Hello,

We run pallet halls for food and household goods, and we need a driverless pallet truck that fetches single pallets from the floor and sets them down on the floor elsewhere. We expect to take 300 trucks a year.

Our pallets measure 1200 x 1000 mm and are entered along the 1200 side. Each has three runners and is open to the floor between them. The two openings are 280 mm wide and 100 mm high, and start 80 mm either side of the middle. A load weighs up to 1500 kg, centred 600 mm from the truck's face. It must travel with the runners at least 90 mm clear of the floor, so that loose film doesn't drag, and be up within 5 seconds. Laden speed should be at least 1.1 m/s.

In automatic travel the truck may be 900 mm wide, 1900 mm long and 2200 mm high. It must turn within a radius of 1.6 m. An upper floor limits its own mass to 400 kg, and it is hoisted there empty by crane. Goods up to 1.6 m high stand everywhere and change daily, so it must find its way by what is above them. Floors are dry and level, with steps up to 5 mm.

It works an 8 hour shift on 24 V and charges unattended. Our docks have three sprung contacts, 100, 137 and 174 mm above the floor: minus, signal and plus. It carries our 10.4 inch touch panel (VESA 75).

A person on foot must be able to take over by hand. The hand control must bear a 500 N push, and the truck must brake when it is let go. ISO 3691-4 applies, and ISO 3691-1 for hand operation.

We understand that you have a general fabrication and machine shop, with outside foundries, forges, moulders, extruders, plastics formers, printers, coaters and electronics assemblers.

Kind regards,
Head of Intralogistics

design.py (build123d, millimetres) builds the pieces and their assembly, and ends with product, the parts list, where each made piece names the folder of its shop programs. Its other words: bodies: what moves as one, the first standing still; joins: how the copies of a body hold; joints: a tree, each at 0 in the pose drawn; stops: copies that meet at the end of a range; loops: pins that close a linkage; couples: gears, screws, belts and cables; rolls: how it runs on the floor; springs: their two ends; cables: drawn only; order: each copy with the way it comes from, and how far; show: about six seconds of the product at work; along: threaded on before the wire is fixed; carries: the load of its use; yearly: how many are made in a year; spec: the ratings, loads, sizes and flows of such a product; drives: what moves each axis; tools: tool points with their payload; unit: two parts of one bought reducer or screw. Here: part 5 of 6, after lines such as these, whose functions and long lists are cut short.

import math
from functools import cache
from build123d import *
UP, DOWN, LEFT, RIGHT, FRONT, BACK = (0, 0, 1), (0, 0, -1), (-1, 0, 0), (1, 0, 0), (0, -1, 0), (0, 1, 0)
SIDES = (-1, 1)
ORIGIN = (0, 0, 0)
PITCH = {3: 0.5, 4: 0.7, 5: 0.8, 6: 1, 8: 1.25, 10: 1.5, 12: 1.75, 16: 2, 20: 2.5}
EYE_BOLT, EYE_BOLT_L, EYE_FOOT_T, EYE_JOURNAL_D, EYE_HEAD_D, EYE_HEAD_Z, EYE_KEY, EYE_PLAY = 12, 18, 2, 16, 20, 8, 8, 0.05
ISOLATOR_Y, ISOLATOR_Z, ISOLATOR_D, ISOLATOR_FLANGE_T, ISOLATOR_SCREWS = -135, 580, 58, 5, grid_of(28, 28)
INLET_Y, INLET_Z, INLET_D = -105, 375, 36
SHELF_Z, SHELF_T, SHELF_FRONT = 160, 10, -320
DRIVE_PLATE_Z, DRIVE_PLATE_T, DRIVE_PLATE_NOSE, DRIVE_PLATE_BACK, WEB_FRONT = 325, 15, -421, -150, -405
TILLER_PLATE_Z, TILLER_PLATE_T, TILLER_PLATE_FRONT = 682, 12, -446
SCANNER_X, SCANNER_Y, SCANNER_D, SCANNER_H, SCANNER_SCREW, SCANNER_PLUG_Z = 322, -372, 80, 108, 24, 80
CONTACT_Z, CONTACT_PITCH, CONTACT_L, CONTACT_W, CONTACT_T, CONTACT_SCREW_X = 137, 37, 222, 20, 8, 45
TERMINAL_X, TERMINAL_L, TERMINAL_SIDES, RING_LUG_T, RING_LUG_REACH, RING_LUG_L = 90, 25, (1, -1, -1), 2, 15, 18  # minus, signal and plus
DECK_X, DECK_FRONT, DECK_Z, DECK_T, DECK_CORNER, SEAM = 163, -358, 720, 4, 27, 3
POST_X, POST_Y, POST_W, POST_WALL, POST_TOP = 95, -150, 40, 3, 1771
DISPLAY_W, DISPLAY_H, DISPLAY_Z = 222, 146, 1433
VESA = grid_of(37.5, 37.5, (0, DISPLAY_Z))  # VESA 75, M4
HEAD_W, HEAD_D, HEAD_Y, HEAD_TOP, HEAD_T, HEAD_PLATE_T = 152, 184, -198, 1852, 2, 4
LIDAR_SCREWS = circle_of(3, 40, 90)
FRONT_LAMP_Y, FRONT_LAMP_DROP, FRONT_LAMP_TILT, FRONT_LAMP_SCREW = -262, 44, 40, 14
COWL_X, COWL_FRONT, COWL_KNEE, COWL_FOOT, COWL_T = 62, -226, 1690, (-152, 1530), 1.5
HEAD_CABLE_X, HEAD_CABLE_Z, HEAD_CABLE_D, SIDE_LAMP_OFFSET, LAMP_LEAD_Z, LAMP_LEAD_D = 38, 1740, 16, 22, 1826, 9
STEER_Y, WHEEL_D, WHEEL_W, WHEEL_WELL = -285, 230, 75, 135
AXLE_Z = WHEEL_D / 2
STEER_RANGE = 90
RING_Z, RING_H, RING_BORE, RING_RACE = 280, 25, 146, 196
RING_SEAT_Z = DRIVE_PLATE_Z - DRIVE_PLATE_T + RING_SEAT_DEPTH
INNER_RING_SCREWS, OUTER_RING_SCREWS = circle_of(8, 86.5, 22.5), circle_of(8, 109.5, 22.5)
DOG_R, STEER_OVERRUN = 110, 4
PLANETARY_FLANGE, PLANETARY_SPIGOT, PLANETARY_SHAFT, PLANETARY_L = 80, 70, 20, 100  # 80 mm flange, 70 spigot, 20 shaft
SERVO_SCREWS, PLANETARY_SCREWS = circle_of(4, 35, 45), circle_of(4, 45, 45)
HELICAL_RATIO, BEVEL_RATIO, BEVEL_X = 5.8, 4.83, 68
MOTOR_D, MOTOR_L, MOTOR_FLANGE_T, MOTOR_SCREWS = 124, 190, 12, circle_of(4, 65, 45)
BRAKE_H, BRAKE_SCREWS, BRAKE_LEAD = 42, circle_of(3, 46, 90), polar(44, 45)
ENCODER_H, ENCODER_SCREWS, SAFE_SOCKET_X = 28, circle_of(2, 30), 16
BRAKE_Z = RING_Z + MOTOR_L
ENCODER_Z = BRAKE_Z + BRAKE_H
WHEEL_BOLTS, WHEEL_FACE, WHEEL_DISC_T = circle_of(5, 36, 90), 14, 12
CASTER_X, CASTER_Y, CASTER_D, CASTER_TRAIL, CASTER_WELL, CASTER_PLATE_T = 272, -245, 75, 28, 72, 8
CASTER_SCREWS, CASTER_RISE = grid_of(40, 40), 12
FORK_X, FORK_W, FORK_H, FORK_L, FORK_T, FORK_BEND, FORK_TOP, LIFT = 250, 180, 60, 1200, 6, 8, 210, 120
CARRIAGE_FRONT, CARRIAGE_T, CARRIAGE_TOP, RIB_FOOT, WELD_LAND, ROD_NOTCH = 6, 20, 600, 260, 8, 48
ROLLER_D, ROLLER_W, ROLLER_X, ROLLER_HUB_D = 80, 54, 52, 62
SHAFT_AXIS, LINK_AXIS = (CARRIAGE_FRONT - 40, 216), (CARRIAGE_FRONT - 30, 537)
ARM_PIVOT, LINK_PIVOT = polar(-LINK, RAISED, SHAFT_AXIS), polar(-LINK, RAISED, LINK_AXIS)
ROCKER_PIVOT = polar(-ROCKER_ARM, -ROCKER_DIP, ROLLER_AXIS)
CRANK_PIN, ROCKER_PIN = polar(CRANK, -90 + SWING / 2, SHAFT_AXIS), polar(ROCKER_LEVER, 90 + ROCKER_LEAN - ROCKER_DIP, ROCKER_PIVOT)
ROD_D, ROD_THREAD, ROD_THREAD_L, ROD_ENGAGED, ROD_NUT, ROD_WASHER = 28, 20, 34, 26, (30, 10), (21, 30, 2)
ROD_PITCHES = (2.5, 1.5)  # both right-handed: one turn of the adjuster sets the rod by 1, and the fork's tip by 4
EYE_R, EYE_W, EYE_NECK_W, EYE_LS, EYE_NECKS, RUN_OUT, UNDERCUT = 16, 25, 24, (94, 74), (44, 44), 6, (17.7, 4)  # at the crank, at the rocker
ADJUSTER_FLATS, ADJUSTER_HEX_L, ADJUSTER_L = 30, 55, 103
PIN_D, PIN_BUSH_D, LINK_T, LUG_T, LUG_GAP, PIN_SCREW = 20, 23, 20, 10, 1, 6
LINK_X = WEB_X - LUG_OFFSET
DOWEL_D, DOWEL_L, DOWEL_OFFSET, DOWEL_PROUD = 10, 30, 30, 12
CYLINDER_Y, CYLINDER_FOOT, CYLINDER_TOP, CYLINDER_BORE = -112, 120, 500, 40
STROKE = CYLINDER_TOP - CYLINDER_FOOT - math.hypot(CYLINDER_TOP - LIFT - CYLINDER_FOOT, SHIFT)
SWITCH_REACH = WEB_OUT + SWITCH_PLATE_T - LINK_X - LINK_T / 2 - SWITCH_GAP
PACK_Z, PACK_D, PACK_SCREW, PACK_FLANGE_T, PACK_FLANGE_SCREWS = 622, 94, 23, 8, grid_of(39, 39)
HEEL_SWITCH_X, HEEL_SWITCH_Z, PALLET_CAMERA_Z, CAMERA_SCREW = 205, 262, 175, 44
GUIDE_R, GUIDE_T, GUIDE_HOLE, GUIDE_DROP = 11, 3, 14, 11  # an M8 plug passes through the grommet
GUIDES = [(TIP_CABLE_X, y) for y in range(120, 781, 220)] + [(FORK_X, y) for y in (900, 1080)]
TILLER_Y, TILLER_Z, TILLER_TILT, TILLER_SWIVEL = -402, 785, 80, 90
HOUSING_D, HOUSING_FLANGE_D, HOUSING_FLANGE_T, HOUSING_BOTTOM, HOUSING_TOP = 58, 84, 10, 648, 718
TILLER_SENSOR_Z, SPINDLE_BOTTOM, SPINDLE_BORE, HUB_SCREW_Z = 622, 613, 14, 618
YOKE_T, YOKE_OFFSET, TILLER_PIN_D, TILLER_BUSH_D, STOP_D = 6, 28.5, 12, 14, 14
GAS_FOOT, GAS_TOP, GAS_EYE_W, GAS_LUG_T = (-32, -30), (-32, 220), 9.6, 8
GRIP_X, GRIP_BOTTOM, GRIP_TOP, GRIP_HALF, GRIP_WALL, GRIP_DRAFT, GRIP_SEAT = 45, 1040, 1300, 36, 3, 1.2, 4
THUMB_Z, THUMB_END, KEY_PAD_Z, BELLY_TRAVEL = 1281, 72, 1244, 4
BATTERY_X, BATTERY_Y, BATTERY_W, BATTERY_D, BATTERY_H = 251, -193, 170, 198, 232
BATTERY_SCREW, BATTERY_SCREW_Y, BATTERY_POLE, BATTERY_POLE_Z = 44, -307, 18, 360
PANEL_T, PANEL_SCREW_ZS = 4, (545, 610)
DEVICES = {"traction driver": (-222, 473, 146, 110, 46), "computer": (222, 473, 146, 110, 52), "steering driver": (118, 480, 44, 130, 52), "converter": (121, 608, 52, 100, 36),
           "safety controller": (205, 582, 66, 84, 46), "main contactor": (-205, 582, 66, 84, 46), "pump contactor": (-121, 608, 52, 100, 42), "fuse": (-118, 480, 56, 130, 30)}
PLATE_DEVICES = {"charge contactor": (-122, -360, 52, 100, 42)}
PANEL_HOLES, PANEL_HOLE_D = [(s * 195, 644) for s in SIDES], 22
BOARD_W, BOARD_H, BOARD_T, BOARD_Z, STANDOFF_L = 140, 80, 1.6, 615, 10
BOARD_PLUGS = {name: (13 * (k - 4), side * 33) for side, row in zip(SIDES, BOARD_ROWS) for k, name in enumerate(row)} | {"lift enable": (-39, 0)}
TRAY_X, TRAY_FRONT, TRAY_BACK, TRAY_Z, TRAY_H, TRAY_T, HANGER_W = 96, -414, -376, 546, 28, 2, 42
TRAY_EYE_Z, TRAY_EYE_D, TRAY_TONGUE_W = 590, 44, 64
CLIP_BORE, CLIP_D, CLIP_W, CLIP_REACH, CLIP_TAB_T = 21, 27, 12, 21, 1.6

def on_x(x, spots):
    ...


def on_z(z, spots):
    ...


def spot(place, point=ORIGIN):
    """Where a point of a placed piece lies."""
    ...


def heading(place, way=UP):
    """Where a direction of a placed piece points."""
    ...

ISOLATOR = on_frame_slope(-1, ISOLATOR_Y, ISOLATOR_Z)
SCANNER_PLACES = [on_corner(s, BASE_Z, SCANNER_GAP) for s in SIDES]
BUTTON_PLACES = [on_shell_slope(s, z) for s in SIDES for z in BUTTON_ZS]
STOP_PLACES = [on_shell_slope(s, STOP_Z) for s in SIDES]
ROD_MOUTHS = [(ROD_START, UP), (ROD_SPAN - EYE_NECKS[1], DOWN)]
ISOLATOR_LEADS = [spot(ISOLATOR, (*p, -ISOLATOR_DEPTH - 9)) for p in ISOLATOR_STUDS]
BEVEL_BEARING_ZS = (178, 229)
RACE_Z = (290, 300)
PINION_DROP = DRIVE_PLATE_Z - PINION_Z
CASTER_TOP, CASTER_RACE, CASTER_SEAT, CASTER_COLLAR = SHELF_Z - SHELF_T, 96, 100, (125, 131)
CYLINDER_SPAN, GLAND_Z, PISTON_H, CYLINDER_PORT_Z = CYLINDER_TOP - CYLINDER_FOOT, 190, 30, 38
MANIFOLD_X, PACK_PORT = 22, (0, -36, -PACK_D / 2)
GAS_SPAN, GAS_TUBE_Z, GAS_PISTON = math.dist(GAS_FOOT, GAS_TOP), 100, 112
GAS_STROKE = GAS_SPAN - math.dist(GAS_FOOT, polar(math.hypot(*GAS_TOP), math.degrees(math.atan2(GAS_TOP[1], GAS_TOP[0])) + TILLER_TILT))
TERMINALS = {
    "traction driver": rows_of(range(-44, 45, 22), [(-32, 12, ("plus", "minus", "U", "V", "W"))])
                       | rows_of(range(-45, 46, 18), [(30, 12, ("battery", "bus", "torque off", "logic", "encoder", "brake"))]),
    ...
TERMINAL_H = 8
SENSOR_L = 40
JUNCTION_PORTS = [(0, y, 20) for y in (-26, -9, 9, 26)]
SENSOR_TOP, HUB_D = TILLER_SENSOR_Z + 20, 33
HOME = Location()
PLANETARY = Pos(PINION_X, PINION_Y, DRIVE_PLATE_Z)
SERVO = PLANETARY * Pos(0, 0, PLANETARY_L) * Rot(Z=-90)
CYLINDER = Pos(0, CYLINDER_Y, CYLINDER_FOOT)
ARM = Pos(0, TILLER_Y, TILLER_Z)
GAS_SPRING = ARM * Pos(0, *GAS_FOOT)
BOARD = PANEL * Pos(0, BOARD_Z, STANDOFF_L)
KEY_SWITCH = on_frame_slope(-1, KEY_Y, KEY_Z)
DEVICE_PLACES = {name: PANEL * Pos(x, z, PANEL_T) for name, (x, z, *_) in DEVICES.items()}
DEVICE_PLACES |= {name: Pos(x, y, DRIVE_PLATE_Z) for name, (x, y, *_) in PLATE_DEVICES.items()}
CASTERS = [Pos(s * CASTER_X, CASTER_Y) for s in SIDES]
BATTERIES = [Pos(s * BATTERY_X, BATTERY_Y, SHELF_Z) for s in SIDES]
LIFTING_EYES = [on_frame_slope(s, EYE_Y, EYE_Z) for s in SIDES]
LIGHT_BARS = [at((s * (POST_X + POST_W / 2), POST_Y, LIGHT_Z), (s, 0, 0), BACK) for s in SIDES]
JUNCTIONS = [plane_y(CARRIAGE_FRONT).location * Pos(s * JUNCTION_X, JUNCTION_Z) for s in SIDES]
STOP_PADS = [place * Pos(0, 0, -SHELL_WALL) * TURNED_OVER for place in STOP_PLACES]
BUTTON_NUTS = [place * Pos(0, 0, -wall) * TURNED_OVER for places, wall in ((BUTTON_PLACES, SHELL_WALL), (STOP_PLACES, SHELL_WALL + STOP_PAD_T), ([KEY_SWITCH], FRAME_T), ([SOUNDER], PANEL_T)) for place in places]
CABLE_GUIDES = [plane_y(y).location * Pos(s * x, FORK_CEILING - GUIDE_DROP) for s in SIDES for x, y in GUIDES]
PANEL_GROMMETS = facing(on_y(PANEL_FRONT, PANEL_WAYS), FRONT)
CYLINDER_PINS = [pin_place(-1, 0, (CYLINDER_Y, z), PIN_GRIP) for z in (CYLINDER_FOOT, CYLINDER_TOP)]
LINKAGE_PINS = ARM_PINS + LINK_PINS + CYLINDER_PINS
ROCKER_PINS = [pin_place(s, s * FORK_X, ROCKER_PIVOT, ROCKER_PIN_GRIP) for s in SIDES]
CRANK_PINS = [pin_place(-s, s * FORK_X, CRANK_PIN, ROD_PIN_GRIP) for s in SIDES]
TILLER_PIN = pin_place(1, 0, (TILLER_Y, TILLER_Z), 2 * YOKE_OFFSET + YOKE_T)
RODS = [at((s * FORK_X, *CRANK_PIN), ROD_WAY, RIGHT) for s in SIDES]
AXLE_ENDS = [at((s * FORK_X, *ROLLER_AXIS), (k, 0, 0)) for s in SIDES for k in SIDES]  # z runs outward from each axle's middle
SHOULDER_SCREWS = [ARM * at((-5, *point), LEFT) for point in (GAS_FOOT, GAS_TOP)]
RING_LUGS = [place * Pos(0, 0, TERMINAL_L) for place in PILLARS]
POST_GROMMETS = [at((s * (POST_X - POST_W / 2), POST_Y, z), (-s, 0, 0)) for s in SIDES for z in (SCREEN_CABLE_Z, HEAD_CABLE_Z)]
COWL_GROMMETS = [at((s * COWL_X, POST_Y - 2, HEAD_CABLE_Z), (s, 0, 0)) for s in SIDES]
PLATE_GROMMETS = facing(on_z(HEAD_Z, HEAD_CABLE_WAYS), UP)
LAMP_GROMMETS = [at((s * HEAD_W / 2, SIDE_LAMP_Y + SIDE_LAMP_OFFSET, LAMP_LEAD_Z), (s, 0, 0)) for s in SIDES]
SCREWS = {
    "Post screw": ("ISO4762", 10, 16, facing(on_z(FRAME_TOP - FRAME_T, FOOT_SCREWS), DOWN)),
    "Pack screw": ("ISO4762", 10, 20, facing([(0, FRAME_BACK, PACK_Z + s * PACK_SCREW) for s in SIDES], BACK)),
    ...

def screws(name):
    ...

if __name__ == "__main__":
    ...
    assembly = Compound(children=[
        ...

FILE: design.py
        *screws("Servo screw"),  # Servo screw
        *screws("Pinion screw"),  # Pinion screw
        *screws("Caster screw"),  # Caster screw
        *screws("Block screw"),  # Block screw
        *screws("Pin screw"),  # Pin screw
        *screws("Axle screw"),  # Axle screw
        *screws("Pallet camera screw"),  # Pallet camera screw
        *screws("Junction screw"),  # Junction screw
        *screws("Device screw"),  # Device screw
        *screws("Contactor screw"),  # Contactor screw
        *screws("Isolator screw"),  # Isolator screw
        *screws("Clip screw"),  # Clip screw
        *screws("Tray screw"),  # Tray screw
        *screws("Board screw"),  # Board screw
        *screws("Panel screw"),  # Panel screw
        *screws("Battery screw"),  # Battery screw
        *screws("Housing screw"),  # Housing screw
        *screws("Tiller sensor screw"),  # Tiller sensor screw
        *screws("Hub screw"),  # Hub screw
        *screws("Swivel screw"),  # Swivel screw
        *screws("Tilt switch screw"),  # Tilt switch screw
        *screws("Spring cover screw"),  # Spring cover screw
        *screws("Neck screw"),  # Neck screw
        *screws("Wing screw"),  # Wing screw
        *screws("Horn screw"),  # Horn screw
        *screws("Grip screw"),  # Grip screw
        *screws("Nose camera screw"),  # Nose camera screw
        *screws("Camera plate screw"),  # Camera plate screw
        *screws("Screen screw"),  # Screen screw
        *screws("Screen case screw"),  # Screen case screw
        *screws("Light bar screw"),  # Light bar screw
        *screws("Cowl screw"),  # Cowl screw
        *screws("Front lamp screw"),  # Front lamp screw
        *screws("Lidar screw"),  # Lidar screw
        *screws("Head screw"),  # Head screw
        *screws("Side lamp screw"),  # Side lamp screw
        *screws("Roof screw"),  # Roof screw
        *screws("Contact screw"),  # Contact screw
        *screws("Terminal screw"),  # Terminal screw
        *screws("Insulator screw"),  # Insulator screw
        *screws("Skirt screw"),  # Skirt screw
        *screws("Scanner screw"),  # Scanner screw
        *screws("Hood screw"),  # Hood screw
        *screws("Bumper screw"),  # Bumper screw
        *screws("Deck screw"),  # Deck screw
    ])


# ---------------------------------------------------------------- The product

def each(name, *numbers):
    return [f"{name}-{n}" for n in numbers]


def first(name, count):
    return each(name, *range(1, count + 1))


def screw_set(name):
    return first(name, len(SCREWS[name][3]))


def made(name, material, finish, **more):
    return {name: {"folder": name.lower().replace(" ", "_"), "material": material, "finish": finish, **more}}


def bought(name, what, finish=None, grams=None, threads=None, **more):
    given = {"finish": finish, "grams": grams, "threads": threads, **more}
    return {name: {"bought": what, **{key: value for key, value in given.items() if value}}}


def thread(points, way, size, depth, male=False, pitch=None):
    return [{"male": male, "d": size, "pitch": pitch or PITCH[size], "from": list(p), "to": [a + depth * b for a, b in zip(p, way)]} for p in points]


S235, S355, DC01, PIN_STEEL = "mild steel S235", "structural steel S355", "steel DC01", "alloy steel 42CrMo4"
BLACK, GREY, DARK = "#1b1d20 paint", "#6d737a paint", "#26292d plastic"
GEARBOX = "upright helical-bevel wheel gearbox 28:1, oil filled, 1100 kg wheel load"
TRACTION_MOTOR = "permanent-magnet traction motor 24 V 1570 W, 5 N m at 3000 rpm, 13 N m peak"
BRAKE = "spring-applied disc brake 24 V 25 W, 16 N m"
ENCODER = "magnetic safety encoder 5 V, PL d: absolute sine and cosine track for commutation, and two safe channels of 1024 lines"
SLEWING_RING = "sealed four-point slewing bearing, outer ring with 123 hardened teeth of module 2"
PLANETARY_GEARBOX = "planetary gearbox 35:1, size 80, 110 N m, 20 mm keyed shaft in taper roller bearings for 5 kN radial"
SERVO_MOTOR = "servo motor 24 V 400 W, 1.27 N m at 3000 rpm, multi-turn absolute encoder"
DRIVE_WHEEL = "polyurethane drive wheel 230 x 75"
CASTER = "sprung swivel castor 75 x 36, 300 kg, 12 travel"
LOAD_ROLLER = "pallet-truck load roller 80 x 54, cast polyurethane 92 Shore A on steel, 400 kg, for 6204 bearings"
SPHERICAL_BEARING = "maintenance-free spherical plain bearing GE 40, 40 x 62 x 28, PTFE lined, 270 kN"
LIFT_CYLINDER = "single-acting hydraulic cylinder, 40 bore, 30 rod, 118 stroke, 200 bar, bushed eyes"
POWER_PACK = "hydraulic power pack 24 V 800 W, 2.5 l/min, with relief valve at 170 bar, check and lowering valves"
GAS_STRUT = "gas spring 18/8, 80 stroke, 300 N, with eyes"
TILLER_SENSOR = "hollow-shaft angle sensor 24 V, CAN, 25 bore"
TILLER_MODULE = "tiller control module 24 V, CAN, with self-centring thumb wheels, membrane key pad and sprung body-contact switch with two opening contacts"
SCREEN_UNIT = "touch panel 10.4 inch, 24 V 15 W, VESA 75"
SWIVEL_EYE = "swivel lifting eye bolt M12 x 18, EN 1677-1, RUD VRS type, 750 kg in every direction"
BUTTON_THREAD = thread([ORIGIN], DOWN, 22, 14, True, 1.5)

PIECES = {}
for entry in [
    *(made(name, S235, BLACK) for name in ("Base plate", "Web", "Battery shelf", "Drive plate", "Frame hoop", "Bulkhead", "Cylinder beam", "Skirt", "Camera plate", "Cable guide",
                                           "Post foot", "Post", "Screen plate", "Head plate", "Lamp bracket", "Fork toe", "Yoke spring lug", "Arm spring lug", "Tiller arm", "Arm sleeve")),
    *(made(name, S355, BLACK) for name in ("Arm lug", "Link lug", "Cylinder lug", "Carriage plate", "Carriage rib", "Carriage lug", "Fork", "Fork lug", "Scanner hood",
                                           "Tiller plate", "Tiller gusset", "Tiller spindle", "Yoke cheek", "Stop bar", "Swivel stop")),
    *(made(name, DC01, BLACK) for name in ("Post socket", "Socket back", "Screen case", "Head box", "Lidar roof", "Spring cover")),
    *(made(name, S355, GREY) for name in ("Lift arm", "Crank", "Shaft block", "Upper link", "Rocker plate", "Cross shaft")),
    made("Push rod", S355, GREY, threads=[item for z, way in ROD_MOUTHS for item in thread([(0, 0, z)], way, ROD_THREAD, ROD_THREAD_L, pitch=ROD_PITCHES[1])]),
    *(made(name, S355, "zinc steel", threads=thread([(0, 0, tip)], DOWN, ROD_THREAD, tip - neck - plain, True, pitch))
      for name, tip, neck, plain, pitch in zip(("Rod eye", "Fine rod eye"), EYE_LS, EYE_NECKS, (RUN_OUT, UNDERCUT[1]), ROD_PITCHES)),
    *(made(name, PIN_STEEL, "blackened steel") for name in ("Link pin", "Rocker pin", "Crank pin", "Rod pin", "Tiller pin", "Roller axle")),
    *(made(name, "free-cutting steel 11SMnPb30", "zinc steel") for name in ("Axle spacer", "Bearing spacer", "Axle cap", "Tiller spacer")),
    *(made(name, "PA6-GF30", DARK) for name in ("Head front", "Head back")),
    *(made(name, "ABS", "white plastic") for name in ("Left shell lug", "Right shell lug", "Peg socket", "Stop pad")),
    made("Shell", "ABS", "#e6e6e8 plastic"),
    made("Deck", "ABS", "#3c4248 plastic"),
    made("Lamp cowl", "aluminium 5052-H32", "#d5d7da paint"),
    made("Type plate", "aluminium 5052-H32", "aluminium"),
    made("Electrical panel", "aluminium 5052-H32", "aluminium"),
    made("Tiller housing", "aluminium 6061-T6", "black anodised aluminium"),
    made("Contact insulator", "phenolic laminate", "black plastic"),
    made("Contact bar", "brass C360", "nickel"),
    made("Friction ring", "acetal (POM)", "black plastic"),
    made("Steering pinion", "case-hardening steel 16MnCr5", "steel"),
    made("IO board", "FR4", "green"),
    *(made(name, S235, BLACK) for name in ("Battery stop", "Seam strip", "Switch plate", "Brake cam")),
    made("Heel doubler", S355, BLACK),
    made("Loom tray", DC01, BLACK),
    made("Rod adjuster", S355, "zinc steel", threads=thread([ORIGIN], UP, ROD_THREAD, ROD_THREAD_L, pitch=ROD_PITCHES[0])
         + thread([(0, 0, ADJUSTER_L)], DOWN, ROD_THREAD, ADJUSTER_L - ADJUSTER_HEX_L - RUN_OUT, True, ROD_PITCHES[1])),
    made("Eye pad", S235, BLACK),

    bought("Gear case", GEARBOX, "#3f5266 paint", 15500, thread(on_z(RING_Z, OUTER_RING_SCREWS), DOWN, 8, 16) + thread(on_z(RING_Z, MOTOR_SCREWS), DOWN, 6, 12), material="ductile iron"),
    bought("Wheel bearing", GEARBOX, "steel", 220),
    bought("Tail bearing", GEARBOX, "steel", 115),
    bought("Bevel bearing", GEARBOX, "steel", 100),
    bought("Hub seal", GEARBOX, "black rubber", 15),
    bought("Wheel shaft", GEARBOX, "steel", 2100, thread(on_z(WHEEL_FACE, WHEEL_BOLTS), UP, 10, 12)),
    bought("Bevel shaft", GEARBOX, "steel", 1600),
    bought("Input pinion", GEARBOX, "steel", 80),
    bought("Wheel centre", DRIVE_WHEEL, "#55595e paint", 5000, material="cast iron"),
    bought("Drive tyre", DRIVE_WHEEL, "#b5481f plastic", 1150, material="polyurethane"),
    bought("Traction stator", TRACTION_MOTOR, "#2c3036 paint", 7800, thread(on_z(BRAKE_Z, BRAKE_SCREWS), DOWN, 5, 11)),
    bought("Traction rotor", TRACTION_MOTOR, "steel", 3400),
    bought("Brake body", BRAKE, "zinc steel", 2100, thread(on_z(ENCODER_Z, ENCODER_SCREWS), DOWN, 4, 9)),
    bought("Brake disc", BRAKE, "#6b4a2f plastic", 160),
    bought("Encoder body", ENCODER, "aluminium", 110),
    bought("Encoder magnet", ENCODER, "steel", 15),
    bought("Slewing inner ring", SLEWING_RING, "steel", 2400, thread(on_z(RING_SEAT_Z, INNER_RING_SCREWS), DOWN, 8, 19)),
    bought("Slewing outer ring", SLEWING_RING, "steel", 3100, thread([(0, DOG_R, RING_Z + RING_H)], DOWN, 6, 13)),
    bought("Planetary case", PLANETARY_GEARBOX, "aluminium", 1700, thread(on_z(PLANETARY_L, SERVO_SCREWS), DOWN, 5, 12)),
    bought("Planetary output", PLANETARY_GEARBOX, "steel", 1050, thread([(0, 0, 0.5 - PINION_DROP)], UP, 6, 16.5)),
    bought("Planetary sun", PLANETARY_GEARBOX, "steel", 90),
    bought("Servo stator", SERVO_MOTOR, "#2c3036 paint", 1050),
    bought("Servo rotor", SERVO_MOTOR, "steel", 400),
    bought("Pinion washer", "shaft end washer 6.4 x 25 x 3", "zinc steel", 11),
    bought("Caster head", CASTER, "zinc steel", 1150),
    bought("Caster plunger", CASTER, "zinc steel", 180),
    bought("Caster spring", CASTER, "steel", 120),
    bought("Caster fork", CASTER, "zinc steel", 620),
    bought("Caster wheel", CASTER, "#b5481f plastic", 450, material="polyurethane"),
    bought("Roller hub", LOAD_ROLLER, "steel", 600, material="steel"),
    bought("Roller tyre", LOAD_ROLLER, "#b5481f plastic", 135, material="polyurethane"),
    bought("Cylinder barrel", LIFT_CYLINDER, BLACK, 2700),
    bought("Cylinder ram", LIFT_CYLINDER, "chrome", 1350),
    bought("Pack manifold", POWER_PACK, "aluminium", 1900, thread([(0, PACK_D / 2, s * PACK_SCREW) for s in SIDES], FRONT, 10, 19)
           + thread(on_x(-MANIFOLD_X, PACK_FLANGE_SCREWS), RIGHT, 5, 12) + thread(on_x(MANIFOLD_X, PACK_FLANGE_SCREWS), LEFT, 5, 12)),
    bought("Pack motor", POWER_PACK, BLACK, 3200),
    bought("Pack tank", POWER_PACK, "#e3dfcf plastic", 750),
    bought("Gas spring tube", GAS_STRUT, BLACK, 110),
    bought("Gas spring rod", GAS_STRUT, "chrome", 55),
    bought("Shoulder screw", "shoulder screw ISO 7379 8 x 10 M6", "blackened steel", 12, thread([(0, 0, -10)], DOWN, 6, 11, True)),
    bought("Rod nut", "ISO4035 M20"),
    bought("Fine rod nut", "ISO4035 M20x1.5"),  # fine pitch, as ISO 8675
    bought("Rod washer", "serrated safety washer VS 20, 21 x 30 x 2", "zinc steel"),
    bought("Link bush", "wrapped plain bush 20 x 23 x 20", "bronze", 15, material="bronze"),
    bought("Rod bush", "wrapped plain bush 20 x 23 x 25, PTFE lined, 140 MPa", "bronze", 19, material="bronze"),  # 26 kN at full load: 52 MPa
    bought("Rocker bush", "wrapped plain bush 20 x 23 x 10", "bronze", 8, material="bronze"),
    *(bought(name, SPHERICAL_BEARING, "steel", grams) for name, grams in (("Shaft inner ring", 155), ("Shaft outer ring", 160))),
    bought("Tiller bush", "wrapped plain bush 12 x 14 x 15", "bronze", 5, material="bronze"),
    *(bought(name, f"circlip DIN 471 {size}", "blackened steel", flexible=True, material="spring steel") for name, size in (("Pin clip", PIN_D), ("Crank clip", PIN_D), ("Tiller clip", TILLER_PIN_D), ("Spindle clip", 25))),
    *(bought(name, "BEARING 6204") for name in ("Roller inner ring", "Roller outer ring")),
    *(bought(name, "BEARING 6005") for name in ("Tiller inner ring", "Tiller outer ring")),
    *(bought(name, "ISO7089 M6") for name in ("Deck washer", "Contact washer")),
    bought("Deck sleeve", f"spacer sleeve 6.4 x 10 x {DECK_Z - TILLER_PLATE_Z}", "zinc steel"),
    *(bought(f"{name} grommet", f"rubber grommet for a hole of {size} in a wall of {wall}", "black rubber", material="rubber")
      for name, size, wall in (("Post", HEAD_CABLE_D, POST_WALL), ("Cowl", HEAD_CABLE_D, COWL_T), ("Plate", HEAD_CABLE_D, HEAD_PLATE_T), ("Lamp", LAMP_LEAD_D, HEAD_T),
                               ("Panel", PANEL_HOLE_D, PANEL_T), ("Guide", GUIDE_HOLE, GUIDE_T), ("Tray", TRAY_EYE_D, TRAY_T))),
    bought("Cable clip", f"rubber-lined cable clip DIN 3016, {CLIP_BORE} x {CLIP_W}", "zinc steel", 14),
    bought("Peg", "ISO2338 6x32"),
    bought("Block dowel", f"ISO2338 {DOWEL_D}x{DOWEL_L}"),
    bought("Wave washer", "wave spring washer 48 x 56 x 0.5, 3.5 free, 150 N", "steel", 2, flexible=True, material="spring steel"),
    bought("Terminal pillar", f"brass hexagon spacer M6 x {TERMINAL_L}, male and female", "nickel", 17,
           thread([ORIGIN], DOWN, 6, CONTACT_T, True) + thread([(0, 0, TERMINAL_L)], DOWN, 6, 12), material="brass"),
    bought("Ring lug", "angled copper ring lug M6, tinned", "tin", 9, material="copper"),
    bought("Terminal washer", "conical spring washer DIN 6796 6", "zinc steel", 1.5),
    bought("Clinch nut", "CLINCH M4"),
    bought("Standoff", f"STANDOFF M3x{STANDOFF_L}"),
    bought("Lifting eye", SWIVEL_EYE, "blackened steel", 120),
    bought("Eye bolt", SWIVEL_EYE, "blackened steel", 45, thread([ORIGIN], DOWN, EYE_BOLT, EYE_BOLT_L, True)),

    bought("Battery", "LiFePO4 battery module 12.8 V 180 Ah, 200 A, 360 A for 10 s, with fuse, thermistors, CAN, and protection that takes charge when flat", "#2f5f9e paint", 16500),
    bought("Traction driver", "traction motor controller 24 V, 90 A, 200 A peak, with logic supply, precharge, brake output and safe torque off", DARK, 1100),
    bought("Steering driver", "servo driver 24 V, 25 A, 60 A peak, CAN, with logic supply, precharge, safe torque off and safe position output", "#2f5f9e paint", 420),
    bought("Computer", "fanless vehicle computer 24 V 35 W, with Ethernet switch, CAN and wireless client", "aluminium", 1200),
    bought("Converter", "isolated DC-DC converter 24 V to 24 V 200 W", "aluminium", 330),
    bought("Safety controller", "two-channel safety controller 24 V 5 W, with speed monitor, and relay outputs of two contacts in series", "#f2c500 plastic", 280),
    bought("Main contactor", "contactor 24 V 200 A, 400 A for 60 s, with mirror contact", DARK, 520),
    bought("Pump contactor", "contactor 24 V 80 A", DARK, 300),
    bought("Charge contactor", "paired contactor 24 V 2 x 80 A, with a common output", DARK, 520),
    bought("Battery isolator", "panel battery isolator switch 48 V 275 A, breaks under load, with a knob for a padlock", DARK, 260),
    bought("Fuse block", "fuse block 32 V with bolt-down fuses of 160 A and 63 A, blade fuses of 30 A, 10 A and 5 A, and a key relay", "#b3261e plastic", 260),
    bought("Sounder", "panel sounder 22 mm, 24 V 1 W, 90 dB", "black plastic", 25, BUTTON_THREAD),
    bought("Safety scanner", "safety laser scanner 24 V 6 W, 270 degrees", "#2a2d31 plastic", 700, thread([(s * SCANNER_SCREW, 0, 0) for s in SIDES], UP, 5, 9)),
    bought("Lidar", "navigation lidar 24 V 10 W, 360 degrees", "#0f1114 plastic", 650, thread(on_z(0, LIDAR_SCREWS), UP, 5, 10)),
    bought("Depth camera", "depth camera 24 V 4 W", "#0f1114 plastic", 110, thread([(s * CAMERA_SCREW, 0, 0) for s in SIDES], DOWN, 4, 10)),
    bought("Bumper", "safety switch edge on an aluminium rail, bent to order", "#202225 plastic", 1300),
    bought("Screen body", SCREEN_UNIT, DARK, 1700, thread([(x, z - DISPLAY_Z, 0) for x, z in VESA], UP, 4, 9)),
    bought("Screen glass", SCREEN_UNIT, "#f4f6f8 plastic", 160),
    bought("Light bar", "LED signal bar 24 V 4 W", "white plastic", 190),
    bought("Side lamp", "red line lamp 24 V 5 W", "#1b1d20 paint", 140, thread([ORIGIN], BACK, 6, 12)),
    bought("Front lamp", "red line lamp 24 V 8 W, wide", "#1b1d20 paint", 240, thread([(s * FRONT_LAMP_SCREW, 0, 0) for s in SIDES], DOWN, 5, 10)),
    bought("Push button", "panel push button 22 mm, 24 V", "#15181c plastic", 30, BUTTON_THREAD),
    bought("Stop button", "emergency stop button 22 mm, 24 V, two opening contacts", "#d2382b plastic", 45, BUTTON_THREAD),
    bought("Key switch", "key switch 22 mm, 24 V, off, automatic and manual, with two mode contacts", "chrome", 60, BUTTON_THREAD),
    bought("Button nut", "panel ring nut M22 x 1.5", "black plastic", 3, thread([ORIGIN], UP, 22, 5, pitch=1.5)),
    bought("Charging socket", "capped charging socket 24 V 80 A, two poles, and pilot contacts and contacts for the charger's auxiliary 24 V that part first", "#3a4150 plastic", 120, thread([ORIGIN], DOWN, INLET_D, 14, True, 1.5)),
    bought("Socket nut", "panel ring nut M36 x 1.5", "black plastic", 6, thread([ORIGIN], UP, INLET_D, 5, pitch=1.5)),
    *(bought(name, f"{kind} sensor M12 x 1 x {reach:g} with collar, 24 V", "nickel", 22, thread([ORIGIN], DOWN, 12, reach, True, 1))
      for name, kind, reach in (("Steering switch", "3 mm inductive", DRIVE_PLATE_T), ("Lift switch", "4 mm inductive", SWITCH_REACH), ("Heel switch", "8 mm plunger", CARRIAGE_T))),  # the pallet has pushed the plungers in by 5
    bought("Tilt switch", "inductive safety switch 8 x 10 x 40, 2 mm, 24 V, two outputs", "#e8891c plastic", 20),
    bought("Tip sensor", "photoelectric sensor M12 x 1, 24 V", "nickel", 25, thread([ORIGIN], UP, 12, SENSOR_L - 8, True, 1)),
    bought("Sensor nut", "lock nut M12 x 1", "nickel", 4, thread([ORIGIN], UP, 12, 4, pitch=1)),
    bought("Junction box", "sensor junction box, four M8 ports", "#e8891c plastic", 70),
    bought("Tiller sensor", TILLER_SENSOR, "aluminium", 110),
    bought("Tiller sensor hub", TILLER_SENSOR, "steel", 75, thread([(HUB_D / 2, 0, HUB_SCREW_Z)], LEFT, 3, 4)),
    bought("Control module", TILLER_MODULE, DARK, 190),
    bought("Belly button", TILLER_MODULE, "#e8574a plastic", 45),
    bought("Key pad", TILLER_MODULE, "#e0b15a plastic", 15),
    bought("Thumb wheels", TILLER_MODULE, "#b98d84 plastic", 60),
    bought("Pallet", "plastic pallet 1200 x 1000", "#1257c4 plastic", 18000, prop=True),
    bought("Cartons", "stack of 24 cartons", "#b29468 paint", 240000, prop=True),
    *(bought(name, f"{standard} {'' if standard == 'TAPPING' else 'M'}{size}x{length}", "zinc steel" if name == "Horn screw" else "blackened steel") for name, (standard, size, length, _) in SCREWS.items()),
]:
    PIECES |= entry

HANDS = list(enumerate(("left", "right")))
ROLLERS = list(enumerate(("left outer", "left inner", "right inner", "right outer")))
pair = lambda name, k: each(name, 2 * k + 1, 2 * k + 2)
one = lambda name, k=0: f"{name}-{k + 1}"
GUIDE_COPIES = first("Cable guide", len(CABLE_GUIDES))

BODIES = {
    "chassis": ["Base plate-1"],
    "steered unit": ["Slewing outer ring-1", "Gear case-1", "Wheel bearing-1", "Tail bearing-1", *first("Bevel bearing", 2), "Hub seal-1", "Traction stator-1", "Brake body-1", "Encoder body-1",
                     *(copy for name in ("Outer ring screw", "Steering dog", "Motor screw", "Brake screw", "Encoder screw") for copy in screw_set(name))],
    "drive wheel": ["Wheel shaft-1", "Wheel centre-1", "Drive tyre-1", *screw_set("Wheel bolt")],
    "bevel shaft": ["Bevel shaft-1"],
    "traction rotor": ["Traction rotor-1", "Input pinion-1", "Brake disc-1", "Encoder magnet-1"],
    "steering pinion": ["Planetary output-1", "Steering pinion-1", "Pinion washer-1", "Pinion screw-1"],
    "steering rotor": ["Servo rotor-1", "Planetary sun-1"],
    "barrel": ["Cylinder barrel-1"],
    "ram": ["Cylinder ram-1"],
    "cross shaft": ["Cross shaft-1", *first("Lift arm", 2), *first("Crank", 4), *first("Shaft inner ring", 2), *each("Link bush", 1, 2), *first("Crank pin", 2), *first("Crank clip", 2), *first("Pin screw", 4)],
    "forks": ["Carriage plate-1", *first("Carriage rib", 2), *first("Carriage lug", 4), *first("Fork", 2), *first("Fork toe", 2), *first("Fork lug", 4), *first("Heel doubler", 4), *first("Shaft block", 2), *first("Shaft outer ring", 2),
              *GUIDE_COPIES, *first("Guide grommet", len(CABLE_GUIDES)),
              *screw_set("Block screw"), *each("Link pin", 5, 6, 8), *first("Rocker pin", 2), *each("Pin clip", 5, 6, 8, 9, 10), *first("Junction box", 2), *screw_set("Junction screw"), "Depth camera-2",
              *screw_set("Pallet camera screw"), *first("Heel switch", 2), *first("Tip sensor", 2), *first("Sensor nut", 2), *first("Block dowel", 2), "Pallet-1", "Cartons-1"],
    **{f"{hand} link": [one("Upper link", k), *each("Link bush", 3 + k, 5 + k)] for k, hand in HANDS},
    **{f"{hand} rod": [*(one(name, k) for name in ("Push rod", "Rod adjuster", "Rod eye", "Fine rod eye", "Rod nut", "Fine rod nut")), *each("Rod washer", 1 + k, 3 + k), *each("Rod bush", 1 + k, 3 + k)] for k, hand in HANDS},
    **{f"{hand} rocker": [one("Roller axle", k), one("Rod pin", k), *(copy for name in ("Rocker plate", "Rocker bush", "Axle spacer", "Bearing spacer", "Axle cap", "Axle screw") for copy in pair(name, k)),
                          *pair("Roller inner ring", 2 * k), *pair("Roller inner ring", 2 * k + 1), *pair("Pin screw", 2 + k)] for k, hand in HANDS},
    **{f"{name} roller": [one("Roller hub", k), one("Roller tyre", k), *pair("Roller outer ring", k)] for k, name in ROLLERS},
    **{f"{hand} caster plunger": [one("Caster plunger", k)] for k, hand in HANDS},
    **{f"{hand} caster": [one("Caster fork", k)] for k, hand in HANDS},
    **{f"{hand} caster wheel": [one("Caster wheel", k)] for k, hand in HANDS},
    "yoke": ["Tiller spindle-1", *first("Tiller inner ring", 2), "Tiller spacer-1", "Spindle clip-1", "Tiller sensor hub-1", "Hub screw-1", "Swivel screw-1", "Friction ring-1", "Wave washer-1",
             *first("Yoke cheek", 2), "Stop bar-1", "Yoke spring lug-1", "Tiller pin-1", "Tiller clip-1", "Shoulder screw-1", "Tilt switch-1", *screw_set("Tilt switch screw")],
    "tiller": ["Tiller arm-1", "Arm sleeve-1", "Arm spring lug-1", "Brake cam-1", *first("Tiller bush", 2), "Shoulder screw-2", "Spring cover-1", "Head front-1", "Head back-1", "Control module-1",
               "Key pad-1", *screw_set("Spring cover screw"), *screw_set("Neck screw"), *screw_set("Wing screw"), *screw_set("Horn screw"), *screw_set("Grip screw")],
    "thumb wheels": ["Thumb wheels-1"],
    "belly button": ["Belly button-1"],
    "gas rod": ["Gas spring rod-1"],
    "gas tube": ["Gas spring tube-1"],
    **{f"{hand} eye": [one("Lifting eye", k)] for k, hand in HANDS},
}

# All welds are MAG fillets, but the thin socket and the tiller arm, which are TIG welded.
# The toes of the welds on the cross shaft and at the forks' heels are ground smooth; the cranks are welded on the sides away from the rod's eye.
WELDS = [
    *(["Base plate-1", copy] for copy in (*first("Web", 2), *first("Arm lug", 2), "Cylinder beam-1", "Frame hoop-1", "Bulkhead-1")),
    *([one("Web", k), copy] for k, _ in HANDS for copy in ("Drive plate-1", "Tiller plate-1", "Frame hoop-1", one("Battery shelf", k), one("Battery stop", k), one("Tiller gusset", k))),
    *([one("Battery shelf", k), one("Battery stop", k)] for k, _ in HANDS),
    *(["Cylinder beam-1", one(name, k)] for k, _ in HANDS for name in ("Arm lug", "Cylinder lug")),
    *(["Drive plate-1", copy] for copy in first("Link lug", 2)),
    *(["Frame hoop-1", copy] for copy in ("Bulkhead-1", *first("Battery shelf", 2), *first("Seam strip", 2), *first("Eye pad", 2))),
    *([post, copy] for post in first("Post", 2) for copy in ("Post foot-1", "Post socket-1", "Screen plate-1", "Head plate-1")),
    *(["Carriage plate-1", copy] for copy in (*first("Carriage rib", 2), *first("Carriage lug", 4), *first("Fork", 2), *first("Heel doubler", 4))),
    *([one("Fork", k), copy] for k, _ in HANDS for copy in (one("Fork toe", k), *pair("Fork lug", k), *pair("Heel doubler", k))),
    *([one("Fork", k // len(GUIDES)), copy] for k, copy in enumerate(GUIDE_COPIES)),
    *(["Tiller plate-1", copy] for copy in (*first("Swivel stop", 2), *first("Tiller gusset", 2))),
    *(["Cross shaft-1", copy] for copy in (*first("Lift arm", 2), *first("Crank", 4))),
    *([cheek, copy] for cheek in first("Yoke cheek", 2) for copy in ("Tiller spindle-1", "Stop bar-1")),
    ["Post socket-1", "Socket back-1"], ["Tiller spindle-1", "Yoke spring lug-1"], ["Tiller arm-1", "Arm sleeve-1"], ["Tiller arm-1", "Arm spring lug-1"], ["Tiller arm-1", "Brake cam-1"],
    ["Web-2", "Switch plate-1"],
]
PRESS_FITS = [
    *([one("Lift arm", k), one("Link bush", k)] for k, _ in HANDS),
    *([one("Upper link", k), bush] for k, _ in HANDS for bush in each("Link bush", 3 + k, 5 + k)),
    *([one("Rocker plate", k), one("Rocker bush", k)] for k in range(4)),
    *([one("Shaft block", k), one("Shaft outer ring", k)] for k, _ in HANDS),
    *([one(eye, k), one("Rod bush", 2 * n + k)] for n, eye in enumerate(("Rod eye", "Fine rod eye")) for k, _ in HANDS),
    *(["Carriage plate-1", dowel] for dowel in first("Block dowel", 2)),
    *([one("Web", k), one("Peg", k)] for k, _ in HANDS),
    # Ball bearings have N7 seats, and shoulders and spacers hold them both ways.
    *([one("Roller hub", k), outer] for k, _ in ROLLERS for outer in pair("Roller outer ring", k)),
    *(["Tiller housing-1", outer] for outer in first("Tiller outer ring", 2)),
    *(["Arm sleeve-1", bush] for bush in first("Tiller bush", 2)),
    *([sheet, nut] for k, sheet in enumerate(("Lamp cowl-1", "Head box-1", "Loom tray-1")) for nut in pair("Clinch nut", k)),
    *(["Electrical panel-1", standoff] for standoff in first("Standoff", 4)),
    ["Traction rotor-1", "Input pinion-1"],  # a light fit; the flat carries the torque
]
# The screws of the drive unit, steering, linkage, rollers, casters and tiller, the eye bolts and the fine rod eyes are set with medium thread-locking compound.
JOINS = [
    *([*copies, "weld"] for copies in WELDS),
    *([*copies, "press"] for copies in PRESS_FITS),
    *(["Shell-1", copy, "glue"] for copy in ("Left shell lug-1", "Right shell lug-1", *first("Peg socket", 2), *first("Stop pad", 2))),
    ["Screen case-1", "Type plate-1", "glue"], ["Screen body-1", "Screen glass-1", "glue"],
    ["Pallet-1", "Fork-1", "rests"], ["Pallet-1", "Fork-2", "rests"], ["Cartons-1", "Pallet-1", "rests"],
]


def hinge(name, on, moves, point, axis=RIGHT, **more):
    return {"name": name, "type": "hinge", "on": on, "moves": moves, "at": list(point), "axis": list(axis), **more}


def loop(a, b, point):
    return {"between": [a, b], "at": list(point), "axis": list(RIGHT)}


JOINTS = [
    hinge("steering", "chassis", "steered unit", (0, STEER_Y, RACE_Z[0]), UP, range=[-STEER_RANGE, STEER_RANGE]),
    hinge("traction", "steered unit", "drive wheel", (0, STEER_Y, AXLE_Z)),
    hinge("bevel shaft", "steered unit", "bevel shaft", (BEVEL_X, STEER_Y, BEVEL_BEARING_ZS[1]), UP),
    hinge("traction rotor", "steered unit", "traction rotor", (0, STEER_Y, BRAKE_Z), UP),
    hinge("steering pinion", "chassis", "steering pinion", spot(PLANETARY), UP),
    hinge("steering rotor", "chassis", "steering rotor", spot(SERVO), UP),
    hinge("cylinder foot", "chassis", "barrel", spot(CYLINDER)),
    {"name": "lift", "type": "slide", "on": "barrel", "moves": "ram", "at": spot(CYLINDER, (0, 0, GLAND_Z)), "axis": UP, "range": [-STROKE, 0]},
    hinge("lift arms", "chassis", "cross shaft", (0, *ARM_PIVOT)),
    hinge("carriage", "cross shaft", "forks", (0, *SHAFT_AXIS)),
    *(hinge(f"{hand} link", "chassis", f"{hand} link", (SIDES[k] * LINK_X, *LINK_PIVOT)) for k, hand in HANDS),
    *(hinge(f"{hand} rod", "cross shaft", f"{hand} rod", (SIDES[k] * FORK_X, *CRANK_PIN)) for k, hand in HANDS),
    *(hinge(f"{hand} rocker", "forks", f"{hand} rocker", (SIDES[k] * FORK_X, *ROCKER_PIVOT)) for k, hand in HANDS),
    *(hinge(f"{name} roller", f"{HANDS[k // 2][1]} rocker", f"{name} roller", spot(AXLE_ENDS[k], (0, 0, ROLLER_X))) for k, name in ROLLERS),
    *({"name": f"{hand} caster spring", "type": "slide", "on": "chassis", "moves": f"{hand} caster plunger", "at": spot(CASTERS[k], (0, 0, CASTER_COLLAR[0])), "axis": UP,
       "range": [0, CASTER_RISE], "holds_by": "load"} for k, hand in HANDS),  # the casters give way, so that the drive wheel follows a hollow
    *(hinge(f"{hand} caster", f"{hand} caster plunger", f"{hand} caster", spot(CASTERS[k], (0, 0, CASTER_RACE)), UP) for k, hand in HANDS),
    *(hinge(f"{hand} caster wheel", f"{hand} caster", f"{hand} caster wheel", spot(CASTERS[k], (0, CASTER_TRAIL, CASTER_D / 2))) for k, hand in HANDS),
    hinge("tiller swivel", "chassis", "yoke", (0, TILLER_Y, HOUSING_TOP), UP, range=[-TILLER_SWIVEL, TILLER_SWIVEL], holds_by=["Friction ring-1", "Tiller housing-1"]),
    hinge("tiller tilt", "yoke", "tiller", spot(ARM), range=[0, TILLER_TILT], holds_by="hand"),
    hinge("gas spring foot", "yoke", "gas rod", spot(GAS_SPRING)),
    {"name": "gas spring", "type": "slide", "on": "gas rod", "moves": "gas tube", "at": spot(GAS_SPRING, (0, 0, GAS_TUBE_Z)), "axis": UP, "range": [-GAS_STROKE - 1, 1]},  # the part of its 80 stroke that the tiller uses
    hinge("thumb wheels", "tiller", "thumb wheels", (0, TILLER_Y, THUMB_Z), range=[-30, 30], holds_by="hand"),
    {"name": "belly button", "type": "slide", "on": "tiller", "moves": "belly button", "at": (0, TILLER_Y, GRIP_TOP), "axis": UP, "range": [-BELLY_TRAVEL, 0], "holds_by": "hand"},
    *(hinge(f"{hand} eye", "chassis", f"{hand} eye", spot(LIFTING_EYES[k], (0, 0, EYE_HEAD_Z)), heading(LIFTING_EYES[k])) for k, hand in HANDS),
]
LOOPS = [
    loop("ram", "forks", (0, CYLINDER_Y, CYLINDER_TOP)),
    *(loop(f"{hand} link", "forks", (SIDES[k] * LINK_X, *LINK_AXIS)) for k, hand in HANDS),
    *(loop(f"{hand} rod", f"{hand} rocker", (SIDES[k] * FORK_X, *ROCKER_PIN)) for k, hand in HANDS),
    loop("gas tube", "tiller", spot(ARM, (0, *GAS_TOP))),
]


def put(copies, way=None, travel=None, **more):
    step = {"put": [copies] if isinstance(copies, str) else copies, **more}
    return step | ({"from": list(way), "travel": travel} if way else {})


def moved(copies, *path):
    """Goes in by several straight moves, listed from its place outward."""
    return put(copies, path=[list(move) for move in path])


def fitted(name, places, travel, way=UP, start=1):
    """Copies that each come in along an axis of their own; one step for each direction."""
    steps = {}
    for number, place in enumerate(places, start):
        steps.setdefault(tuple(round(v, 5) + 0.0 for v in heading(place, way)), []).append(f"{name}-{number}")
    return [put(copies, direction, travel) for direction, copies in steps.items()]


def screwed(name, part=slice(None), travel=None):
    _, _, length, places = SCREWS[name]
    return fitted(name, places[part], travel or length + 5, start=(part.start or 0) + 1)


def group(name, *steps):
    return {"group": name, "steps": list(steps)}


def pinned(pin, clip, places, number, clip_number=None, travel=55):
    return [*fitted(pin, places, travel, start=number), *fitted(clip, places, 6, DOWN, clip_number or number)]

def roller_steps(k):
    out, back = heading(AXLE_ENDS[k]), heading(AXLE_ENDS[k], DOWN)
    bearing = lambda n: [one("Roller inner ring", n), one("Roller outer ring", n)]
    return group(f"roller {k + 1}", put([one("Roller hub", k), one("Roller tyre", k)]), put(bearing(2 * k), back, 25), put(one("Bearing spacer", k), out, 50), put(bearing(2 * k + 1), out, 25))


def rocker_steps(k):
    steps = [put(one("Roller axle", k))]
    for n in (2 * k, 2 * k + 1):
        out = heading(AXLE_ENDS[n])
        steps += [put(one("Rocker plate", n), out, 80), put(one("Rocker bush", n), out, 15), put(one("Axle spacer", n), out, 70), put(f"@roller {n + 1}", out, 70), put(one("Axle cap", n), out, 12),
                  *screwed("Axle screw", slice(n, n + 1))]
    return group(f"rocker {k + 1}", *steps, put(f"@rod {k + 1}", FRONT, 60), put(one("Rod pin", k), RIGHT, 50), *screwed("Pin screw", slice(4 + 2 * k, 6 + 2 * k)))


def rod_steps(k):
    back, front = heading(RODS[k]), heading(RODS[k], DOWN)
    return group(f"rod {k + 1}", put(one("Rod adjuster", k)), put(one("Fine rod nut", k), back, 40), put(one("Rod washer", 2 + k), back, 32), put(one("Push rod", k), back, 30), put(one("Fine rod eye", k), back, 35),
                 put(one("Rod washer", k), front, 10), put(one("Rod nut", k), front, 10), put(one("Rod eye", k), front, 40), put(each("Rod bush", 1 + k, 3 + k), RIGHT, 30))


side_way = lambda k: (SIDES[k], 0, 0)
ORDER = [
    # The core is welded first. Its pivots are reamed and its drive plate is machined while nothing stands round or over them; then the rest is welded on.
    group("chassis core", put("Base plate-1"), put("Cylinder beam-1", UP, 50), put(first("Cylinder lug", 2), UP, 60), put(first("Arm lug", 2), UP, 100), put(first("Web", 2), UP, 120),
          put(first("Battery shelf", 2), FRONT, 400), put("Drive plate-1", FRONT, 320), put(first("Link lug", 2), UP, 450)),
    group("hoop", put("Frame hoop-1"), *fitted("Eye pad", LIFTING_EYES, 20, DOWN)),
    group("chassis", put("@chassis core"), put(first("Battery stop", 2), BACK, 30), put("Switch plate-1", RIGHT, 20), *(put(one("Tiller gusset", k), side_way(k), 20) for k, _ in HANDS),
          put("Tiller plate-1", FRONT, 180), put(first("Swivel stop", 2), UP, 50), put("@hoop", UP, 700), put("Bulkhead-1", BACK, 30), put(first("Seam strip", 2), FRONT, 30)),
    group("upright", put("Post foot-1"), put(first("Post", 2), UP, 30), put("Post socket-1", UP, 1100), put("Socket back-1", BACK, 20), put("Screen plate-1", FRONT, 30), put("Head plate-1", UP, 30)),
    group("fork frame", put("Carriage plate-1"), put(first("Carriage rib", 2), FRONT, 30), put(first("Carriage lug", 4), FRONT, 30), put(first("Fork", 2), BACK, 30), put(first("Fork lug", 4), DOWN, 80), put(first("Fork toe", 2), DOWN, 60),
          put(GUIDE_COPIES, DOWN, 70), put(first("Heel doubler", 4), DOWN, 30)),
    *(group(f"shaft block {k + 1}", put(one("Shaft block", k)), put([one("Shaft inner ring", k), one("Shaft outer ring", k)], side_way(1 - k), 30)) for k, _ in HANDS),
    group("cross shaft", put("Cross shaft-1"), *(put(copy, side_way(k), 220) for k, _ in HANDS for copy in (one("Lift arm", k), *pair("Crank", k)[::SIDES[k]])),
          *(put(copy, side_way(k), 40) for k, _ in HANDS for copy in (one("Link bush", k), f"@shaft block {k + 1}"))),
    *(roller_steps(k) for k, _ in ROLLERS),
    *(rod_steps(k) for k, _ in HANDS),
    *(rocker_steps(k) for k, _ in HANDS),
    *(group(f"link {k + 1}", put(one("Upper link", k)), put(each("Link bush", 3 + k, 5 + k), RIGHT, 25)) for k, _ in HANDS),
    group("fork unit", put("@fork frame"), *fitted("Guide grommet", CABLE_GUIDES, 8), put("Depth camera-2", FRONT, 30), *screwed("Pallet camera screw"), put(first("Junction box", 2), FRONT, 30), *screwed("Junction screw"),
          put(first("Heel switch", 2), FRONT, 30), put(first("Tip sensor", 2), BACK, 50), put(first("Sensor nut", 2), FRONT, 42),
          put(first("Block dowel", 2), FRONT, 25), put("@cross shaft", FRONT, 100), *screwed("Block screw"), *(put(f"@rocker {k + 1}", DOWN, 120) for k, _ in HANDS), *pinned("Rocker pin", "Pin clip", ROCKER_PINS, 1, 9, 110),
          *pinned("Crank pin", "Crank clip", CRANK_PINS, 1), *screwed("Pin screw", slice(0, 4)), *(put(f"@link {k + 1}", FRONT, 80) for k, _ in HANDS), *pinned("Link pin", "Pin clip", LINKAGE_PINS[4:6], 5)),
    group("drive unit", put(["Gear case-1", "Wheel bearing-1", "Tail bearing-1", *first("Bevel bearing", 2), "Hub seal-1", "Wheel shaft-1", "Bevel shaft-1", "Input pinion-1"]),
          put(["Wheel centre-1", "Drive tyre-1"], LEFT, 170), *screwed("Wheel bolt"), put(["Slewing inner ring-1", "Slewing outer ring-1"], UP, 30), *screwed("Outer ring screw"), *screwed("Steering dog")),
    group("steering gear", put(["Planetary case-1", "Planetary output-1", "Planetary sun-1"]), put("Steering pinion-1", DOWN, 40), put("Pinion washer-1", DOWN, 10), *screwed("Pinion screw")),
    group("panel", put("Electrical panel-1"), put(first("Standoff", 4), BACK, 15), put("IO board-1", FRONT, 20), *screwed("Board screw"),
          put([f"{name}-1" for name in ("Traction driver", "Steering driver", "Computer", "Converter", "Safety controller", "Main contactor", "Pump contactor", "Fuse block")], FRONT, 30), *screwed("Device screw"),
          put("Sounder-1", BACK, 40), put("Button nut-8", FRONT, 35), *fitted("Panel grommet", PANEL_GROMMETS, 10)),
    group("yoke", put("Tiller spindle-1"), put("Yoke spring lug-1", UP, 30), put(first("Yoke cheek", 2), UP, 40), put("Stop bar-1", RIGHT, 70), *screwed("Swivel screw", travel=120),
          put("Tilt switch-1", BACK, 50), *screwed("Tilt switch screw")),
    group("arm", put("Tiller arm-1"), put("Arm sleeve-1", RIGHT, 55), put(["Arm spring lug-1", "Brake cam-1"], FRONT, 20), put("Tiller bush-1", LEFT, 20), put("Tiller bush-2", RIGHT, 20),
          put("Head back-1", BACK, 50), *screwed("Neck screw", travel=25), put(["Control module-1", "Belly button-1", "Key pad-1", "Thumb wheels-1"], FRONT, 80),
          put("Head front-1", FRONT, 60), *screwed("Wing screw", travel=55), *screwed("Horn screw", travel=35), *screwed("Grip screw", travel=35)),
    group("tiller housing", put("Tiller housing-1"), put(["Tiller inner ring-1", "Tiller outer ring-1"], DOWN, 20), put("Tiller spacer-1", UP, 65), put(["Tiller inner ring-2", "Tiller outer ring-2"], UP, 20)),
    group("power pack", put(["Pack manifold-1", "Pack motor-1", "Pack tank-1"]), *screwed("Pack flange screw", travel=130)),
    group("loom tray", put("Loom tray-1"), put(pair("Clinch nut", 2), DOWN, 8), put("Tray grommet-1", UP, 10)),
    group("nose camera", put("Camera plate-1"), put("Depth camera-1", BACK, 20), *screwed("Nose camera screw")),
    group("cowl", put("Lamp cowl-1"), put(first("Clinch nut", 2), DOWN, 8), *fitted("Cowl grommet", COWL_GROMMETS, 8)),
    group("head", put("Head box-1"), put(pair("Clinch nut", 1), FRONT, 8), *fitted("Lamp grommet", LAMP_GROMMETS, 8), put("Lidar-1", UP, 20), *screwed("Lidar screw"), put("Lidar roof-1", UP, 130), *screwed("Roof screw")),
    *(group(f"contact {k + 1}", put(one("Contact bar", k)), put(one("Terminal pillar", k), BACK, 12)) for k in range(3)),
    group("skirt", put("Skirt-1"), put("Contact insulator-1", FRONT, 20), *screwed("Insulator screw"), *(put(f"@contact {k + 1}", FRONT, 30) for k in range(3)), put(first("Contact washer", 6), BACK, 10), *screwed("Contact screw"),
          put(first("Ring lug", 3), BACK, 10), put(first("Terminal washer", 3), BACK, 22), *screwed("Terminal screw"), *fitted("Scanner hood", SCANNER_PLACES, 30, BACK), *screwed("Hood screw")),
    group("shell", put("Shell-1"), put(["Left shell lug-1", "Right shell lug-1", *first("Peg socket", 2)], BACK, 240), *fitted("Stop pad", STOP_PADS, 10),
          *fitted("Push button", BUTTON_PLACES, 40), *fitted("Stop button", STOP_PLACES, 40), *fitted("Button nut", BUTTON_NUTS[:6], 36)),

    put("@chassis"), put(first("Peg", 2), FRONT, 20), *(put([one("Eye bolt", k), one("Lifting eye", k)], heading(LIFTING_EYES[k]), 25) for k, _ in HANDS),
    *fitted("Key switch", [KEY_SWITCH], 40), *fitted("Button nut", BUTTON_NUTS[6:7], 35, start=7), put("Charging socket-1", LEFT, 30), put("Socket nut-1", RIGHT, 25),
    *fitted("Battery isolator", [ISOLATOR], 65), *screwed("Isolator screw"),
    put("@upright", UP, 30), moved(screw_set("Post screw"), (0, 0, -80), (0, -450, 0)), *fitted("Post grommet", POST_GROMMETS, 10), *fitted("Plate grommet", PLATE_GROMMETS, 10),
    moved("@power pack", (0, 0, -20), (0, -450, 0)), *screwed("Pack screw"),
    put("@drive unit", DOWN, 320), *screwed("Inner ring screw"),
    put(first("Steering switch", 3), UP, 20), put(first("Lift switch", 2), RIGHT, 15), put(pair("Sensor nut", 1), LEFT, 12),
    moved(first("Cable clip", 4), (0, 0, 60), (0, -300, 0)), moved(screw_set("Clip screw"), (0, 0, 70), (0, -300, 0)),
    moved(["Traction stator-1", "Traction rotor-1"], (0, 0, 95), (0, -260, 0)), *screwed("Motor screw", travel=210),
    moved(["Brake body-1", "Brake disc-1"], (0, 0, 62), (0, -240, 0)), *screwed("Brake screw"), moved(["Encoder body-1", "Encoder magnet-1"], (0, 0, 20), (0, -220, 0)), *screwed("Encoder screw"),
    put(["Cylinder barrel-1", "Cylinder ram-1"], BACK, 120), *pinned("Link pin", "Pin clip", CYLINDER_PINS[:1], 7),
    put("@fork unit", BACK, 220), *pinned("Link pin", "Pin clip", LINKAGE_PINS[:4], 1), moved("Link pin-8", (-100, 0, 0), (0, -420, 0)), put("Pin clip-8", RIGHT, 6),
    put("Charge contactor-1", UP, 30), *screwed("Contactor screw", travel=70),
    *(put([one(name, k) for name in ("Caster head", "Caster plunger", "Caster spring", "Caster fork", "Caster wheel")], DOWN, 160) for k, _ in HANDS), *screwed("Caster screw"),
    put("@panel", FRONT, 300), *screwed("Panel screw"),
    moved("@steering gear", (0, 0, 70), (0, -120, 0)), moved(screw_set("Planetary screw"), (0, 0, 120), (0, -150, 0)), moved(["Servo stator-1", "Servo rotor-1"], (0, 0, 30), (0, -120, 0)), *screwed("Servo screw", travel=140),
    moved("@tiller housing", (0, 0, -55), (0, -100, 0)), *screwed("Housing screw", travel=70), put("Friction ring-1", UP, 10), put("Wave washer-1", UP, 10), put("@yoke", UP, 110), put("Spindle clip-1", DOWN, 32),
    moved(["Tiller sensor-1", "Tiller sensor hub-1"], (0, 0, -45), (0, -100, 0)), *screwed("Tiller sensor screw"), *screwed("Hub screw"), put("@loom tray", FRONT, 200), *screwed("Tray screw"),
    put("@arm", UP, 80), *pinned("Tiller pin", "Tiller clip", [TILLER_PIN], 1, travel=75), put(["Gas spring tube-1", "Gas spring rod-1"], FRONT, 40), *fitted("Shoulder screw", SHOULDER_SCREWS, 25),
    put("Spring cover-1", FRONT, 70), *screwed("Spring cover screw"), put("@nose camera", FRONT, 40), *screwed("Camera plate screw"),
    put(["Screen body-1", "Screen glass-1"], FRONT, 50), *screwed("Screen screw"), put("Screen case-1", FRONT, 75), *screwed("Screen case screw"), put("Type plate-1", FRONT, 10),
    *fitted("Light bar", LIGHT_BARS, 30), *screwed("Light bar screw"), put("@cowl", FRONT, 180), *screwed("Cowl screw"), put("Front lamp-1", FRONT, 80), *screwed("Front lamp screw"),
    put("@head", UP, 50), *(put(one("Lamp bracket", k), side_way(k), 30) for k, _ in HANDS), *screwed("Head screw"), *(put(one("Side lamp", k), side_way(k), 50) for k, _ in HANDS), *screwed("Side lamp screw"),
    *fitted("Safety scanner", SCANNER_PLACES, 80, BACK), *screwed("Scanner screw"), put("Bumper-1", FRONT, 320), *screwed("Bumper screw"),
    # The batteries slide in over the scanners, and only the covers follow them: a battery is changed with the bumper, scanners and panel in place.
    put(first("Battery", 2), FRONT, 400), *screwed("Battery screw"), moved("@skirt", (0, 0, SCANNER_H + 2), (0, -260, 0)), *screwed("Skirt screw"),
    put("@shell", FRONT, 280), put(first("Deck sleeve", 4), UP, 60), moved("Deck-1", (0, 0, 20), (400, 0, 0)),
    put(first("Deck washer", 4), UP, 15), *screwed("Deck screw"),
    put("Pallet-1", UP, 120), put("Cartons-1", UP, 30),
]


def port(place, point=ORIGIN, way=UP, body="chassis"):
    """Where a cable leaves a piece: body, point and direction."""
    return body, spot(place, point), heading(place, way)


def terminal(device, name):
    return port(DEVICE_PLACES[device], (*TERMINALS[device][name][:2], (DEVICES | PLATE_DEVICES)[device][4] + TERMINAL_H))


def isolator_stud(k):
    return port(HOME, (ISOLATOR_LEADS[k][0], ISOLATOR_Y - 7, ISOLATOR_LEADS[k][2]), FRONT)


def plug(name):
    return port(BOARD, (*BOARD_PLUGS[name], BOARD_T))


def pole(k, side, drop=0):
    return port(BATTERIES[k], (side * BATTERY_POLE, -BATTERY_D / 2 - 12, BATTERY_POLE_Z - SHELF_Z - drop), FRONT)


def contact(k):
    return port(RING_LUGS[k], (RING_LUG_REACH, 0, RING_LUG_L))


def junction(k, number):
    return port(JUNCTIONS[k], (*JUNCTION_PORTS[number][:2], 26), body="forks")
